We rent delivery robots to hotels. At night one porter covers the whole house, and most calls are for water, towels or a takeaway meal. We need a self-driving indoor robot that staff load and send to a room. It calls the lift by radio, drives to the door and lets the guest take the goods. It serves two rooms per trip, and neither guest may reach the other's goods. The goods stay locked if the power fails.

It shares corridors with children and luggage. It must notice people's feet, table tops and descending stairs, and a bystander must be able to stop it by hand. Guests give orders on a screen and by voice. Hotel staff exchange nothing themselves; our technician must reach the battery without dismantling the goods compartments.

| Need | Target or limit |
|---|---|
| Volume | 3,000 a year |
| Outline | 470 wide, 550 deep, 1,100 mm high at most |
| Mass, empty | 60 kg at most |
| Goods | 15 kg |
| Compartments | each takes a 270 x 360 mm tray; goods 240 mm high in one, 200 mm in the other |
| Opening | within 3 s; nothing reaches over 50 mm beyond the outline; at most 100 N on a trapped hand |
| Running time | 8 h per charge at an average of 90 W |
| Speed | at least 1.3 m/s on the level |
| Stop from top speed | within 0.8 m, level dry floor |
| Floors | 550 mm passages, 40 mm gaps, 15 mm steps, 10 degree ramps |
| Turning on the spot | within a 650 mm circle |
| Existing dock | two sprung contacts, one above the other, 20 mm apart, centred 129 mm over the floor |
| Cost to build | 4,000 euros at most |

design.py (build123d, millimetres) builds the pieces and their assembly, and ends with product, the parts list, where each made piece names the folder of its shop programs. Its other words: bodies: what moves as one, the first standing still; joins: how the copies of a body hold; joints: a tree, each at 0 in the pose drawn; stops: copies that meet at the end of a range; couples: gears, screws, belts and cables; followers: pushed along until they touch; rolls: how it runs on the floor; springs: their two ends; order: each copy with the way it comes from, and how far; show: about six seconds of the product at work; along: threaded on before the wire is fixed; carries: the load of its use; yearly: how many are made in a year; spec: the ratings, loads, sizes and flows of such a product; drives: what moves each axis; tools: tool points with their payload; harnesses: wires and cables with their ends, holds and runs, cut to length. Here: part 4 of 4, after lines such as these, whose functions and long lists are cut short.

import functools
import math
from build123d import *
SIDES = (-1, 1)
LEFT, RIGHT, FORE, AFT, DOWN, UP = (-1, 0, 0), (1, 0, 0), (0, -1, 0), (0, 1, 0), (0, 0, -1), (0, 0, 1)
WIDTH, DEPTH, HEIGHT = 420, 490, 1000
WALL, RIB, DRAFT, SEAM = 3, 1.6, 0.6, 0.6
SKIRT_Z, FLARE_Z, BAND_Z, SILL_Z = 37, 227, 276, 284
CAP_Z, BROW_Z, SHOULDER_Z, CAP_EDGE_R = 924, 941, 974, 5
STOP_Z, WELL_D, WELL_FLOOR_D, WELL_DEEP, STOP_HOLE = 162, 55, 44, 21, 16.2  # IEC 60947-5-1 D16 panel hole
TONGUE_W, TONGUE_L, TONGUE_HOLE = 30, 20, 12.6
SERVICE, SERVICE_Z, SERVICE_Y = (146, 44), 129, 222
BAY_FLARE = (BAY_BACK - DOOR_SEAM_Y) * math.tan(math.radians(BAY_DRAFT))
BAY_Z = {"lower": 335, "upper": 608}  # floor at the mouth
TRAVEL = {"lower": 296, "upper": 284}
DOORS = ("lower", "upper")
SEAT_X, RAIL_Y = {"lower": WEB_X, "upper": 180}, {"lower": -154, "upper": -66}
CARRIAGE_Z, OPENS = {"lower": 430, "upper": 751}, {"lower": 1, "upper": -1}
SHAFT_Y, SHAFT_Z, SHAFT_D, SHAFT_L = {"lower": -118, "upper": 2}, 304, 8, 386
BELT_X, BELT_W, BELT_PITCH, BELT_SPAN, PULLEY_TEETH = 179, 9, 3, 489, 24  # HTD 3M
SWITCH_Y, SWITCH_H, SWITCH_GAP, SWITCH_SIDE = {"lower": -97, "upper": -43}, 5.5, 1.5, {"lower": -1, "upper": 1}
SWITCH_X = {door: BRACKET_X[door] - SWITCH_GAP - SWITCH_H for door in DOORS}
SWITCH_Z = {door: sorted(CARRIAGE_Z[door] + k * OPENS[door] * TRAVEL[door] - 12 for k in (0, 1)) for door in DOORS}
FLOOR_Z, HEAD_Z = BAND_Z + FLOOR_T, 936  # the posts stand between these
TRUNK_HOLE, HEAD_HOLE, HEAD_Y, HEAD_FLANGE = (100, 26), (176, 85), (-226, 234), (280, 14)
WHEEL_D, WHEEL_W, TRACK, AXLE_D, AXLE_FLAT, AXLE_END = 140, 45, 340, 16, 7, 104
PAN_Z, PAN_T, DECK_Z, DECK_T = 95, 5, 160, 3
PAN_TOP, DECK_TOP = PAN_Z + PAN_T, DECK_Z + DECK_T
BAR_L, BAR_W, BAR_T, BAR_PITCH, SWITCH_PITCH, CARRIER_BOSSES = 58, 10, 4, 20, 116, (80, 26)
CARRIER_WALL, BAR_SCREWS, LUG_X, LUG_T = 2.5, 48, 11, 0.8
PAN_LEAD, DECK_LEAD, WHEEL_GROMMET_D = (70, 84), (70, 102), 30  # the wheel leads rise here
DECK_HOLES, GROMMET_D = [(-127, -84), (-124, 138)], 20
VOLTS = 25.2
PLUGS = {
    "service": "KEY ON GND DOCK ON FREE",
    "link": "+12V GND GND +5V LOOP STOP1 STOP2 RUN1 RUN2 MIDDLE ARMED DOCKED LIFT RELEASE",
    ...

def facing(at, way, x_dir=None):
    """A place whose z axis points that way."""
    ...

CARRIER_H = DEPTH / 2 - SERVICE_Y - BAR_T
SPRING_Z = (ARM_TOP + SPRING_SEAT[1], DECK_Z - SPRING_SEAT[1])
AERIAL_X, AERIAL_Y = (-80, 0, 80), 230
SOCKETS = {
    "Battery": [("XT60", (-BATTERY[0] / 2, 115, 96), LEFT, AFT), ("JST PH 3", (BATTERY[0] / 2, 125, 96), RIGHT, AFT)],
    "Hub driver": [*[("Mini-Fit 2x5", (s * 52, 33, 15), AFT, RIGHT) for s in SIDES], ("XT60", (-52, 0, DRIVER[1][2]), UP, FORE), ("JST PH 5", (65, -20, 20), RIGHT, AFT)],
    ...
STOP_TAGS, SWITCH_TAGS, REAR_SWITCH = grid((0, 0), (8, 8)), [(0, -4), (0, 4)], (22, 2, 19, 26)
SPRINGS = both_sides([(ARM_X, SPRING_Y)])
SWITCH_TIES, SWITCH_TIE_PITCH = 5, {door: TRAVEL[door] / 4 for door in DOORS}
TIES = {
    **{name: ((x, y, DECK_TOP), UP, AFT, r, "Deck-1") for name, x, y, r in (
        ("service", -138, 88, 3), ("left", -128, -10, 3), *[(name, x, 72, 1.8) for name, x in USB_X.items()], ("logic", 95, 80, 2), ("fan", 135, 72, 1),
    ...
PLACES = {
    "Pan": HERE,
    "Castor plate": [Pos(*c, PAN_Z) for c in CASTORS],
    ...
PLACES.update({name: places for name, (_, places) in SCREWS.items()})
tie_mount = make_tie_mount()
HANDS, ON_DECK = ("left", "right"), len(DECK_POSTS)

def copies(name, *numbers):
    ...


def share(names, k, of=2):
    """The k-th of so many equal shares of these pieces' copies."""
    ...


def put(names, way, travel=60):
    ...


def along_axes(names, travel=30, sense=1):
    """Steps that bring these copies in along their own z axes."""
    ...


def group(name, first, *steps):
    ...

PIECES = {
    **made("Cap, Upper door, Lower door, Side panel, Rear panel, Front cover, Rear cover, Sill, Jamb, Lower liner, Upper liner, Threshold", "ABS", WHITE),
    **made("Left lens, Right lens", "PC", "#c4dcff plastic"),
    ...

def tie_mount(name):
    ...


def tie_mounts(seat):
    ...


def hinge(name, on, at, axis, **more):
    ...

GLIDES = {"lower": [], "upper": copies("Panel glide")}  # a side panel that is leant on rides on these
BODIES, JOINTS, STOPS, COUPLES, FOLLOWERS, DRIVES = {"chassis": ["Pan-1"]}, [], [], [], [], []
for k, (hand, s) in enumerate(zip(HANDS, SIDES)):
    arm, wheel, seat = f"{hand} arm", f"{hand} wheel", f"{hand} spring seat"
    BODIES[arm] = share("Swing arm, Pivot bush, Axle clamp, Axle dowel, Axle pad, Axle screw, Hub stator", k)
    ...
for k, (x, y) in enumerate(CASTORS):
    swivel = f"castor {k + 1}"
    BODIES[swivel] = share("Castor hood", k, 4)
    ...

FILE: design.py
for k, door in enumerate(DOORS):
    name, shaft, leaf = f"{door} door", f"{door} shaft", door.title()
    BODIES[name] = share(f"{leaf} door, {leaf} door bracket, {leaf} belt jaw", 0, 1) + share("Door insert, Door screw, Carriage screw, Jaw insert, Jaw screw", k) + copies("Carriage", k + 1, k + 3) + GLIDES[door]
    BODIES[shaft] = share("Cross shaft, Door motor quill, Set screw, Bearing grub", k) + copies("Pulley", k + 1, k + 3) + copies("Bearing insert", k + 1, k + 3)
    ends = sorted((0, OPENS[door] * TRAVEL[door]))
    JOINTS += [{"name": name, "type": "slide", "on": "chassis", "moves": name, "at": [0, RAIL_Y[door], CARRIAGE_Z[door]], "axis": list(UP), "range": ends}, hinge(shaft, "chassis", (0, SHAFT_Y[door], SHAFT_Z), RIGHT)]
    STOPS += [{"joint": name, "at": at, "between": [f"Carriage-{k + 1}", f"Door buffer-{2 * k + n + 1}"]} for n, at in enumerate(ends)]
    for jaw, n in zip(copies(f"{leaf} belt jaw"), (k + 1, k + 3)):  # the shaft drives the door, by jaws keyed to the belts
        COUPLES.append({"follows": shaft, "drive": name, "ratio": -360 / (PULLEY_TEETH * BELT_PITCH), "between": [f"Pulley-{n}", jaw], "belt": f"Belt-{n}"})
    DRIVES.append({"joint": name, "by": share("Door motor, Door motor quill", k), "rated": 50, "peak": 70, "speed": 120, "brake": True})  # no brake but the worm, which locks itself
    for hand, s, n in zip(HANDS, SIDES, (k + 1, k + 3)):
        BODIES[f"{door} {hand} idler"] = copies("Idler", n)
        JOINTS.append(hinge(f"{door} {hand} idler", "chassis", (s * BELT_X, SHAFT_Y[door], SHAFT_Z + BELT_SPAN), RIGHT))
        COUPLES.append({"follows": f"{door} {hand} idler", "drive": shaft, "between": [f"Idler-{n}", f"Pulley-{n}"], "belt": f"Belt-{n}"})

JOINS = [
    *[[c, f"Swing arm-{k + 1}", "press"] for k in (0, 1) for c in share("Pivot bush", k)],
    *[[c, f"Cover stay-{k + 1}", "press"] for k in (0, 1) for c in share("Stay standoff", k)],  # clinched
    *[[c, f"Neck-{k + 1}", "press"] for k in (0, 1) for c in share("Neck nut", k)],  # clinched into the flat blank
    *[[c, "Deck-1" if k < ON_DECK else "Floor plate-1", "press"] for k, c in enumerate(copies("Board standoff"))],  # clinched
    *[[c, f"{door.title()} door-1", "press"] for k, door in enumerate(DOORS) for c in share("Door insert", k)],  # knurled and melted in
    *[[c, f"{door.title()} belt jaw-{n + 1}", "press"] for k, door in enumerate(DOORS) for n in (0, 1) for c in share("Jaw insert", 2 * k + n, 4)],  # knurled and melted in
    *[[c, f"Axle clamp-{k + 1}", "press"] for k in (0, 1) for c in share("Axle dowel", k)],
    *[[c, f"Upper door bracket-{k + 1}", "snap"] for k in (0, 1) for c in share("Panel glide", k)],
    *[[c, "Front cover-1", "snap"] for c in copies("Slit plug")],
    *[[c, f"{door.title()} liner-1", "glue"] for c, door in zip(copies("Threshold"), DOORS)],
    *[[c, "Cap-1", "press"] for c in copies("Cap insert")],  # knurled and melted in
    *[[ring, tube, "press"] for ring, tube in zip(copies("Droop ring"), copies("Guide tube"))],
    *[[c, "Deck-1", "glue"] for c in copies("Battery pad")],
    *[[c, "Cap-1", "glue"] for c in share("Screen frame, Aerial", 0, 1)],
    *[[tie_mount(name), TIES[name][-1], "glue"] for name in TIES],
    ["Sonar bezel-1", "Front cover-1", "glue"],
]


def drive_unit(k):
    name, out = f"{HANDS[k]} drive", (SIDES[k], 0, 0)
    return [
        group(f"{HANDS[k]} clamp", share("Axle clamp", k), put(share("Axle dowel", k), DOWN)),
        group(name, share("Swing arm", k), *along_axes(share("Pivot bush", k)), put(share("Hub stator, Hub rotor, Tyre", k), UP, 90), put([f"@{HANDS[k]} clamp"], UP, 90), put(share("Axle pad", k), DOWN), *along_axes(share("Axle screw", k), 70)),
        put([f"@{name}"], DOWN, 150), put(share("Pivot pin", k), (-out[0], 0, 0), 66), put(share("Pivot clip", k), DOWN),
    ]


def post_unit(k):
    name, out = f"{HANDS[k]} post", (SIDES[k], 0, 0)
    first, *between, last = share("Rail screw", k)
    aside = {carriage: [0, 0, 50 * OPENS[door]] for carriage, door in zip(share("Carriage", k), DOORS)}
    return group(
        name, [f"{name.capitalize()}-1"], put(share("Long rail, Rail, Carriage", k), out), put(between, out), {**put([first, last], out), "aside": aside},
        *along_axes(share("Door buffer, End switch, Bearing housing, Bearing insert, Post grommet", k)), *along_axes(share("Switch screw, Bearing screw", k)), *tie_mounts(f"{name.capitalize()}-1"),
    )


def door_unit(k):
    leaf = DOORS[k].title()
    return [
        *[step for n, hand in enumerate(HANDS) for name in [f"{DOORS[k]} {hand} jaw"] for step in (group(name, share(f"{leaf} belt jaw", n), *along_axes(share("Jaw insert", 2 * k + n, 4))), put([f"@{name}"], (SIDES[n], 0, 0)))],
        group(f"{DOORS[k]} leaf", [f"{leaf} door-1"], *along_axes(share("Door insert", k)), put(f"{leaf} door bracket", AFT), *along_axes(share("Door screw", k) + GLIDES[DOORS[k]])),
        put([f"@{DOORS[k]} leaf"], FORE, 260), *along_axes(share("Carriage screw, Jaw screw", k)),
    ]


def cover_ties(end):
    cover = "Front cover-1" if end < 0 else "Rear cover-1"
    return {"put": [tie_mount(name) for name in TIES if TIES[name][-1] == cover], "path": [[0, 0, -10], [0, -240 * end, 0]]}


def lamps(k):
    return [put(share("Left lens, Right lens", k), (0, SIDES[k], 0)), put(share("Lamp board", k), (0, -SIDES[k], 0), 240), *along_axes(share("Lamp screw", k))]


ORDER = [
    {"put": ["Pan-1"]}, *tie_mounts("Pan-1"),
    put("Pillar, Pan grommet", UP), *along_axes("Pillar screw"),
    put("Castor plate, Castor hood, Castor wheel, Fork, Floor sensor, Bump stop", DOWN), *along_axes("Fork screw, Sensor screw", 100),
    *[{"put": [c for k, c in enumerate(copies("Castor screw")) if SIDES[k // 2 % 2] == s], "path": [[0, 0, -9], [14 * s, 0, 0], [0, 0, -100]]} for s in SIDES],
    *drive_unit(0), *drive_unit(1), put("Battery tray", DOWN, 100), *along_axes("Tray screw", 100),
    group("lidar", ["Lidar bridge-1"], put("Lidar", UP), *along_axes("Front camera"), *along_axes("Lidar screw, Front camera screw"), *tie_mounts("Lidar bridge-1")), put(["@lidar"], UP, 80),
    put("Speaker", UP), *along_axes("Pan screw", 12),
    *[step for k, hand in enumerate(HANDS) for step in (group(f"{hand} droop stop", share("Droop bolt", k), put(share("Droop washer", k), UP, 150), put(share("Guide tube", k), UP, 150), put(share("Droop ring", k), UP, 150)), put([f"@{hand} droop stop"], DOWN, 180))],
    put(share("Spring seat", 0), UP, 130), put("Spring", UP, 130), put(share("Spring seat", 1), UP),
    *[group(f"{hand} neck", share("Neck", k), *[{"put": share("Neck nut", k)[n::2], "path": [[0, 0, -40 * s], [-60 * SIDES[k], 0, 0]]} for n, s in enumerate(SIDES)]) for k, hand in enumerate(HANDS)],
    group("deck", ["Deck-1"], put(copies("Board standoff")[:ON_DECK] + copies("Battery pad"), DOWN), *tie_mounts("Deck-1"), put("Deck grommet, Wheel grommet", UP), *[put([f"@{hand} neck"], UP) for hand in HANDS], *along_axes("Neck screw")),
    put(["@deck"], UP, 100), *along_axes("Deck screw, Droop nut"),
    put("Power board, Motion board, Hub driver, Navigation computer, Fan", UP, 130), *along_axes(share("Unit screw, Fan screw", 0, 1) + copies("Board screw")[:ON_DECK]),
    *[step for k, hand in enumerate(HANDS) for step in (group(f"{hand} stay", share("Cover stay", k), *along_axes(share("Stay standoff", k), sense=-1)), put([f"@{hand} stay"], (SIDES[k], 0, 0)))],
    *along_axes("Stay screw"),
    post_unit(0), post_unit(1),
    group("camera", ["Camera bracket-1"], *along_axes("Depth camera"), *along_axes("Camera screw")),
    *[group(f"{hand} drop sensor", share("Drop bracket", k), put(share("Drop sensor", k), DOWN), *along_axes(share("Drop screw", k))) for k, hand in enumerate(HANDS)],
    group("tower frame", ["Floor plate-1"], put(copies("Board standoff")[ON_DECK:], DOWN), *tie_mounts("Floor plate-1"), put(["@left post"], UP), put(["@right post"], UP), put("Rear post, Floor grommet", UP), *along_axes("Post screw, Panel stud"), *[put([f"@{name}"], DOWN) for name in ("camera", "left drop sensor", "right drop sensor")], *along_axes("Camera bracket screw")),
    put(["@tower frame"], UP, 100), *along_axes("Tower screw"),
    *[step for k, door in enumerate(DOORS) for step in (group(f"{door} motor", share("Motor bracket", k), put(share("Door motor, Door motor quill", k), LEFT), *along_axes(share("Motor screw", k))), put([f"@{door} motor"], UP))],
    put("Cross shaft", RIGHT, 400), *along_axes("Motor foot screw, Pulley, Idler"), *along_axes("Eccentric, Set screw, Bearing grub"), *along_axes("Idler screw"), {"put": copies("Belt"), "in_place": "wound"},  # the endless belts go on together with their idlers
    {"put": [tie_mount(name) for name in TIES if "riser" in name], "path": [[0, -10, 0], [60, 0, 0]]}, put("Door board", UP), *along_axes(copies("Board screw")[ON_DECK:]),
    put("Shelf", AFT, 220), *along_axes("Front shelf screw, Rear shelf screw"), *along_axes("Shelf nut", 12), put("Head plate", UP), *along_axes("Head screw, Head grommet"),
    *[step for k, door in enumerate(DOORS) for step in (group(f"{door} bay", [f"{door.title()} liner-1"], put(share("Threshold", k), FORE)), put([f"@{door} bay"], FORE, 460))],
    put("Jamb", FORE), *along_axes("Jamb screw"), {"put": ["Sill-1"], "path": [[0, -80, 0]]}, *along_axes("Sill screw"),
    group("cap", ["Cap-1"], *along_axes("Cap insert, Aerial"), put("Screen frame, Display", UP), put("Microphone board, Screen computer", DOWN), *along_axes("Head board screw")),
    put(["@cap"], UP), *[{"put": share("Cap screw", k), "path": [[0, 0, -20], [80 * s, 0, 0]]} for k, s in enumerate(SIDES)],
    *door_unit(0), *door_unit(1),
    *[group(f"{hand} panel", share("Side panel", k), *along_axes(share("Panel strap", k)), *along_axes(share("Strap screw", k))) for k, hand in enumerate(HANDS)],
    *[{"put": [panel], "path": [[0, 0, -TONGUE_L], list(Vector(out) * 80)]} for panel, out in (("Rear panel-1", AFT), ("@left panel", LEFT), ("@right panel", RIGHT))], *along_axes("Panel screw"),
    group("service panel", ["Contact carrier-1"], put("Charging bar, Main switch, Release button", AFT), put("Switch nut, Bar screw, Lug screw", FORE), put("Service bracket", FORE), *along_axes("Carrier screw"), *tie_mounts("Service bracket-1")),
    put("Battery", AFT, 350), put(["@service panel"], AFT), *along_axes("Service screw", 12),
    group("front cover", ["Front cover-1"], cover_ties(-1), *lamps(0), put("Sonar bezel", AFT), put("Sonar", AFT), *along_axes("Sonar screw"), put("Stop button, Stop button head", FORE), put("Slit plug", FORE, 130), put("Stop button nut", AFT)),
    put(["@front cover"], FORE, 260),
    group("rear cover", ["Rear cover-1"], cover_ties(1), *lamps(1)), put(["@rear cover"], AFT, 270),
    *along_axes("Slit screw, Seam screw"),
]

# Wiring. Rails, from the power board unless another is named:
#   BAT     battery, 25.2 V; the dock charges it through the bars, a diode and an 8 A fuse
#   DRIVE   BAT through a 30 A fuse and two 30 A stop relays in series, 13 A rated, 26 A peak: hub driver
#   DOORS   DRIVE through a 4 A fuse, 2.3 A: door bridges, wheel brakes
#   KEY     BAT through a 4 A fuse: main switch
#   ON      KEY through the main switch, 2 A: the three converters, and through a 1 A fuse the stop contacts (LOOP)
#   FREE    ON through the release key, 0.7 A: wheel brakes, only while the stop loop is closed
#   +12V    2.1 A of 3: navigation computer with lidar and cameras, and through a 1 A fuse the lamps (LAMPS)
#   +5V     0.9 A of 3: motion board, amplifier, the brakes' gate driver, and through a 1 A fuse the fan and the small sensors (AUX)
#   +12V    from the door board, 1.1 A of 3: its controller, end switches, screen computer and screen
# Who drives or reads what, and by which harness:
#   hub motors, Hall sensors, encoders      hub driver                  Left wheel, Right wheel
#   wheel brakes, on without current        power board Q3 to Q5        Left wheel, Right wheel
#   door motors, their current, encoders    door board U5, U6           Lower motor, Upper motor
#   end switches                            door board                  Lower switches, Upper switches
#   stop button, one contact a relay        power board K1, K2          Fascia, Link
#   stop button, as a signal                hub driver, door board      Driver bus, Tower bus
#   release key, dock, relay contacts       motion board                Service, Link
#   speakers, floor and drop sensors        motion board                Nose
#   sonar, front and rear lamps, fan        motion board                Fascia, Tail, Fan
#   battery gauge and charge switch         navigation computer         Gauge
#   lidar, both cameras, screen computer    navigation computer         Lidar, Camera, Front camera, Data
#   screen, microphones, aerials            screen computer             Screen, Microphones, Aerial
#   speech, to the amplifier                screen computer             Head, Tower bus
# A stop (category 1): the driver brakes at once, with the brakes' 5 N m, and a closing door backs off; 0.9 s later the relays drop and the brakes fall in.
# The CAN bus ends at the hub driver and the screen computer, whose terminators are switched on.
# Each cover is wired on the bench and has one plug. The rear cover's reaches the motion board with the cover 150 off;
# the front cover's is plugged from behind the right neck, while the rear cover is off.

POWER, MOTION, DOOR = "Power board-1", "Motion board-1", "Door board-1"
HUB, NAVIGATOR, TABLET = "Hub driver-1", "Navigation computer-1", "Screen computer-1"
IN_BASE, IN_TOWER, IN_CAP = "Fan screw-1", copies("Board screw")[-1], "Head board screw-1"
COLOURS = ("white", "yellow", "green", "blue", "brown", "orange", "violet", "grey")
GENDER = "the power board has pins for the battery and sleeves for the driver"


def socket(board, number, **more):
    return {"board": board, "ref": f"J{number}", **more}


def end(copy, by, at, out, row=None, **more):
    return {"on": copy, "by": by, "at": list(at), "out": list(out), "row": list(row or (AFT if out[0] else RIGHT)), **more}


def plug(copy, k=0, **more):
    """The plug in a bought unit's k-th socket."""
    name, _, n = copy.rpartition("-")
    (by, at, out, row), place = SOCKETS[name][k], PLACES[name][int(n) - 1]
    mouth = Plane(place * facing(at, out, row))
    return end(copy, by, *[[round(v, 3) + 0 for v in vector] for vector in (mouth.origin, mouth.z_dir, mouth.x_dir)], **more)


def wires(nets, source, *branches):
    """The source's pins in turn go to the branches, each (end, number of wires, size, amps)."""
    ways = [(f"{to}.{k + 1}", size, amps) for to, count, size, amps in branches for k in range(count)]
    colour = lambda k, net: "black" if net == "GND" else "red" if net[0] == "+" or net in ("BAT", "DRIVE", "DOORS", "DOCK", "AUX", "LAMPS") else COLOURS[k % len(COLOURS)]
    return [["LAMPS>+12V" if net == "LAMPS" else net, f"{source}.{k + 1}", to, f"{size} {colour(k, net)}", amps] for k, (net, (to, size, amps)) in enumerate(zip(PLUGS.get(nets, nets).split(), ways))]


def covered(cover, *via):
    return {"via": list(via), "cover": cover}


def harness(name, after, ends, runs, wiring):
    named = [stop for run in runs for stop in (run["via"] if isinstance(run, dict) else run)]
    holds = {tie: {"tie": tie_mount(tie), "at": list(Vector(at) + Vector(way) * (4 + r)), "along": list(along)} for tie, (at, way, along, r, _) in TIES.items() if tie in named}
    return {"name": name, "after": after, "ends": ends, "holds": holds, "runs": runs, "cables" if isinstance(wiring[0], dict) else "wires": wiring}


def jumper(name, after, a, b, way, nets, size, amps, cover="twisted"):
    return harness(name, after, {"a": a, "b": b}, [covered(cover, "a", *way, "b")], wires(nets, "a", ("b", len(PLUGS.get(nets, nets).split()), size, amps)))


def ready_made(name, after, a, b, way, kind, amps, **size):
    return harness(name, after, {"a": a, "b": b}, [["a", *way, "b"]], [{"kind": kind, "from": "a", "to": "b", "amps": amps, **size}])


def wheel_lead(k):
    s, tie = SIDES[k], f"{HANDS[k]}_wheel"
    ends = {"a": end(f"Hub stator-{k + 1}", "lead", (s * AXLE_END, 0, WHEEL_D / 2), (-s, 0, 0), pitch=0), "b": plug(HUB, k), "brake": socket(POWER, 6 + k, keyed="either way round works")}
    way = [245, [s * 74, 12, 68], [s * 70, 58, 68], [s * PAN_LEAD[0], PAN_LEAD[1], PAN_TOP], [s * DECK_LEAD[0], DECK_LEAD[1] + 6, DECK_Z - 15], [s * DECK_LEAD[0], DECK_LEAD[1], DECK_TOP], tie, 35]
    over_driver = ([170, [-40, 38, 192], [-20, 5, 200], [15, -38, 200]], [155, [66, 38, 192], [52, 5, 200], [38, -38, 200]])[k]
    cores = wires("U V W +5V GND HALL_U HALL_V HALL_W A B " + PLUGS["brake"], "a", ("b", 10, "AWG26 flex", 0.1), ("brake", 2, "AWG24 silicone", 0.3))
    cores[:3] = wires("U V W", "a", ("b", 3, "AWG18 silicone", 6.5))
    return harness(f"{HANDS[k].title()} wheel", IN_BASE, ends, [covered("braid", "a", *way, "b"), covered("twisted", tie, *over_driver, "brake")], cores)


def riser(k):
    """Up a rear post, from tie to tie."""
    return [stop for n in range(3) for stop in (252, f"riser_{k}_{n}")][1:]


def switch_leads(door, number, way):
    x = SWITCH_SIDE[door] * (SWITCH_X[door] + SWITCH_H / 2)
    ends = {name: end(copy, "lead", (x, SWITCH_Y[door], z - 6), DOWN) for name, copy, z in zip(("low", "high"), share("End switch", DOORS.index(door)), SWITCH_Z[door])}
    drop = [stop for k in reversed(range(SWITCH_TIES)) for stop in (SWITCH_TIE_PITCH[door], f"{door}_{k}")][1:]
    tail = {"lower": 52, "upper": 54}[door]
    runs = [covered("sleeve", "high", tail, *drop, *way, "a"), covered("sleeve", "low", tail, f"{door}_0")]
    cores = wires(f"{door} switches", "a", ("low", 3, "AWG26", 0.02), ("high", 3, "AWG26", 0.02))
    return harness(f"{door.title()} switches", IN_TOWER, {"a": socket(DOOR, number, fitted_in_place=True), **ends}, runs, cores)


HARNESSES = [
    jumper(
        "Battery", IN_BASE, socket(POWER, 1, keyed=GENDER), plug("Battery-1", after="Service screw-1"),
        [242, [-98, -90, 232], [-127, -84, 200], [*DECK_HOLES[0], DECK_Z], [-118, -80, 125], "battery", 148, "battery_tail", 90, [-98, 145, 120], [-80, 160, 132]], "GND BAT", "AWG12 silicone", 17,
    ),
    jumper("Driver supply", IN_BASE, socket(POWER, 3, keyed=GENDER), plug(HUB, 2, keyed="a label, and the battery lead is tied out of its reach"), [105, [-63, -40, 236]], "GND DRIVE", "AWG12 silicone", 13),
    jumper("Driver bus", IN_BASE, socket(MOTION, 3), plug(HUB, 3), [46, [80, -18, 194]], "driver", "AWG26", 0.05),
    harness("Link", IN_BASE, {"a": socket(POWER, 5), "b": socket(MOTION, 1)}, [["a", 90, [76, -80, 216], "b"]], wires("link", "a", ("b", 4, "AWG22", 2)) + wires("link", "a", ("b", 14, "AWG26", 0.1))[4:]),
    jumper("Computer", IN_BASE, socket(MOTION, 5), plug(NAVIGATOR), [90, [96, 26, 194], [95, 55, 174], "logic", 85, [82, 112, 178], [80, 140, 177]], "computer", "AWG22", 1.6),
    jumper("Gauge", "Service screw-1", plug(NAVIGATOR, 1), plug("Battery-1", 1), [100, [88, 185, 170], [86, 180, 145]], "gauge", "AWG26", 0.02),
    jumper("Fan", IN_BASE, socket(MOTION, 6), end("Fan-1", "lead", (122, 110, 169), FORE), [80, [128, 24, 192], [135, 48, 174], "fan", 45], "fan", "AWG26", 0.2),
    wheel_lead(0),
    wheel_lead(1),
    harness(
        "Service", "Service screw-1",
        {
            "a": socket(POWER, 2, fitted_in_place=True),
            **{name: end(copy, "spade 2.8", (s * SWITCH_PITCH / 2, 213, SERVICE_Z), FORE, UP, pitch=8) for name, copy, s in (("key", "Main switch-1", -1), ("release", "Release button-1", 1))},
            **{name: end(copy, "ring M3", (LUG_X, SERVICE_Y + CARRIER_H, SERVICE_Z - s * BAR_PITCH / 2), LEFT, FORE) for name, copy, s in zip(("plus", "minus"), copies("Charging bar"), SIDES)},
        },
        [  # the tails let the service panel swing aside for the battery
            covered("tape", "a", 101, [-104, -48, 204], [-126, -34, 180], "left", 102, "service", 150, [-132, 120, 180], [*DECK_HOLES[1], DECK_Z], [-134, 160, 118], "service_tail"),
            ["service_tail", 100, [-75, 165, 118], "key"], ["service_tail", 160, [-70, 180, 110], [-45, 194, 112], [-28, 202, 134], [-20, 222, 137], "plus"], ["service_tail", 145, [-70, 184, 108], [-35, 202, 110], [-20, 222, 121], "minus"],
            ["service_tail", 120, [-70, 186, 106], [-45, 194, 106], "panel", 105, [40, 193, 110], [62, 178, 120], "release"],
        ],
        wires("service", "a", ("key", 2, "AWG20", 2), ("minus", 1, "AWG18", 6), ("plus", 1, "AWG18", 6), ("release", 2, "AWG22", 0.6)),
    ),
    harness(
        "Nose", IN_TOWER,
        {"a": socket(MOTION, 2), "floor": plug("Floor sensor-1", keyed="a label"), **{f"{hand}_{name}": plug(f"{piece}-{k + 1}", keyed="a label") for k, hand in enumerate(HANDS) for name, piece in (("speaker", "Speaker"), ("drop", "Drop sensor"))}},
        [
            covered("tape", "a", 145, [109, -113, 196], [111, -132, 165], [112, -138, 125], "nose_right", 105, [100, -208, 107], "nose", 142, "nose_left"),
            ["nose_right", 85, [135, -182, 115], "right_speaker"], ["nose_left", 110, [-140, -175, 115], "left_speaker"], ["nose", 90, [20, -208, 118], [2, -182, 120], "floor"],
            covered("tape", "a", 125, [100, -92, 235], [84, -92, 264], "drop"), ["drop", 75, [88, -152, 266], "right_drop"],
            ["drop", 110, [66, -152, 270], "drop_middle", 81, "drop_left", 45, "left_drop"],
        ],
        wires("nose", "a", *[(name, count, "AWG26", amps) for name, count, amps in (("left_speaker", 2, 0.4), ("right_speaker", 2, 0.4), ("floor", 3, 0.04), ("left_drop", 3, 0.04), ("right_drop", 3, 0.04))]),
    ),
    harness(
        "Fascia", "Stop button nut-1",
        {
            "a": socket(MOTION, 7, after="@front cover"), "sonar": plug("Sonar-1"), "left_lamp": socket("Lamp board-1", 1), "right_lamp": socket("Lamp board-2", 1),
            "stop": end("Stop button-1", "solder", (0, -190, STOP_Z), AFT, pins={str(k + 1): [x, -190, STOP_Z + z] for k, (x, z) in enumerate(STOP_TAGS)}),
        },
        [
            covered("braid", "a", 146, [132, -40, 206], "fascia_right", 110, [108, -190, 213], "fascia"),
            covered("sleeve", "fascia", 115, [40, -202, 195], [32, -185, 170], [15, -170, 162], "stop"), ["fascia", 50, "sonar"],
            ["fascia", 175, [36, -208, 196], [15, -211, 183], [-15, -211, 183], [-55, -208, 190], "fascia_left", 110, [-122, -192, 195], [-132, -188, 160], "left_lamp"], ["fascia_right", 105, [128, -172, 185], "right_lamp"],
        ],
        wires("fascia", "a", *[(name, count, "AWG26", amps) for name, count, amps in (("stop", 4, 0.05), ("sonar", 4, 0.02), ("left_lamp", 2, 0.1), ("right_lamp", 2, 0.1))]),
    ),
    harness(
        "Tail", copies("Lamp screw")[-1],
        {"a": socket(MOTION, 8), "left_lamp": socket("Lamp board-3", 1), "right_lamp": socket("Lamp board-4", 1)},
        [
            covered("sleeve", "a", 240, [135, -2, 212], [142, -20, 240], [156, -50, 232], [164, -52, 205], [160, -20, 193], "tail", 78, "tail_lamp"), ["tail_lamp", 90, [142, 180, 175], "right_lamp"],
            ["tail_lamp", 120, [140, 200, 192], "tail_right", 96, "tail_middle", 96, "tail_left", 96, [-120, 200, 188], [-132, 186, 162], "left_lamp"],
        ],
        wires("tail", "a", ("left_lamp", 2, "AWG26", 0.1), ("right_lamp", 2, "AWG26", 0.1)),
    ),
    ready_made("Data", "Head grommet-1", plug(NAVIGATOR, 2), plug(TABLET, 6), [31, "link", 145, [-14, 40, 195], [-16, 30, 250], "link_top", 180, [-82, 26, 252], [-TRUNK_HOLE[0], TRUNK_HOLE[1], BAND_Z], [-120, 24, 304], [-148, 40, 288], "floor_link", 125, [-168, 110, 295], *riser(0), 260, [-HEAD_HOLE[0], HEAD_HOLE[1], HEAD_Z], [-150, 75, 958], [-110, 115, 955]], "USB cable", 0.1, d=3.5),
    ready_made("Camera", IN_TOWER, plug("Depth camera-1"), plug(NAVIGATOR, 3), [55, "camera_rear", 95, "camera_top", 148, [6, 32, 250], [8, 34, 195], "camera", 31], "USB cable", 0.4, d=3.5),
    ready_made("Lidar", IN_TOWER, plug("Lidar-1"), plug(NAVIGATOR, 4), [130, "lidar_top", 148, [28, 25, 250], [30, 36, 195], "lidar", 31], "USB cable", 0.4, d=3.5),
    ready_made("Front camera", IN_TOWER, plug("Front camera-1"), plug(NAVIGATOR, 5), [90, [-64, -192, 204], "bridge", 125, [-42, -112, 212], [-36, -102, 250], "front_camera_fore", 61, "front_camera_top", 145, [-33, 15, 245], [-36, 36, 200], "front_camera", 31], "USB cable", 0.2, d=3.5),
    jumper("Tower supply", IN_TOWER, socket(POWER, 4), socket(DOOR, 1), [110, [60, -46, 245], "trunk", 160, [88, 16, 256], [103, 26, BAND_Z], [100, 50, 321]], "tower", "AWG20", 2, "braid"),
    jumper("Tower bus", IN_TOWER, socket(MOTION, 4), socket(DOOR, 2), [185, [97, 26, BAND_Z], [86, 50, 314]], "bus", "AWG26", 0.05),
    jumper("Lower motor", IN_TOWER, socket(DOOR, 3), plug("Door motor-1"), [90, [40, 58, 310], [40, 35, 288], "motor", 110, [20, -24, 288]], "lower motor", "AWG24", 0.7, "braid"),
    jumper("Upper motor", IN_TOWER, socket(DOOR, 4), plug("Door motor-2"), [65, [-8, 97, 312]], "upper motor", "AWG24", 0.7, "braid"),
    switch_leads("lower", 5, [140, [-180, -84, 318], [-169, -84, SHAFT_Z], [-140, -78, 292], "floor_left", 107, "floor_rear", 135, [-110, 115, 284], "floor_middle", 70, [-6, 121, 308]]),
    switch_leads("upper", 6, [172, [181, -29, 318], [169, -29, SHAFT_Z], [138, -26, 292], "floor_right", 120, [130, 60, 292], [120, 84, 312]]),
    jumper("Head", "Head grommet-1", socket(DOOR, 7), plug(TABLET, 3), [135, [126, 120, 312], [158, 126, 300], [177, 128, 322], *riser(1), 290, [*HEAD_HOLE, HEAD_Z], [150, 70, 955], [90, 80, 950], [75, 130, 960]], "head", "AWG24", 0.9),
    jumper("Microphones", IN_CAP, socket("Microphone board-1", 1), plug(TABLET, 4), [65, [4, 58, 964]], "microphones", "AWG28", 0.01, "tape"),
    ready_made("Screen", IN_CAP, plug("Display-1"), plug(TABLET, 5), [160, [-24, -20, 968]], "FFC 40-way 0.5 pitch", 0.2),
    *[ready_made(f"Aerial {k + 1}", IN_CAP, end(f"Aerial-{k + 1}", "lead", (x, AERIAL_Y - 5, SHOULDER_Z - WALL - 1), FORE), plug(TABLET, k, exit=list(AFT)), [length], "coax", 0.01, d=1.13) for k, (x, length) in enumerate(zip(AERIAL_X, (95, 65, 95)))],
]

product = {
    "name": "Hotel delivery robot",
    "yearly": 3000,
    "pieces": PIECES,
    "bodies": BODIES,
    "joins": JOINS,
    "joints": JOINTS,
    "stops": STOPS,
    "couples": COUPLES,
    "followers": FOLLOWERS,
    "drives": DRIVES,
    "springs": [{"copy": f"Spring-{k + 1}", "from": ["chassis", [*at, SPRING_Z[1]]], "to": [f"{HANDS[k]} spring seat", [*at, SPRING_Z[0]]]} for k, at in enumerate(SPRINGS)],
    "rolls": {"along": list(FORE), "wheels": [[f"{hand} wheel", f"Tyre-{k + 1}"] for k, hand in enumerate(HANDS)] + [[f"castor wheel {n}", f"Castor wheel-{n}"] for n in range(1, 9)]},
    "tools": [{"on": "Upper liner-1", "at": [0, 0, BAY_Z["upper"] + BAY_FLARE / 2], "payload_kg": 15}],
    "carries": [{"on": ["Upper liner-1", "Lower liner-1"], "newtons": 150}],
    "harnesses": HARNESSES,
    "order": ORDER,
    "show": [
        {"light": True, "seconds": 0.3},
        {"move": {"roll": 500}, "seconds": 1.5},
        {"move": {"upper door": -TRAVEL["upper"]}, "seconds": 1.3},
        {"move": {"upper door": 0}, "seconds": 1},
        {"move": {"lower door": TRAVEL["lower"]}, "seconds": 1.3},
        {"move": {"lower door": 0}, "seconds": 1},
    ],
    "spec": {"size": [WIDTH, DEPTH, HEIGHT], "grams": 53000, "volts": VOLTS, "watts": 90, "run_hours": 8},
}
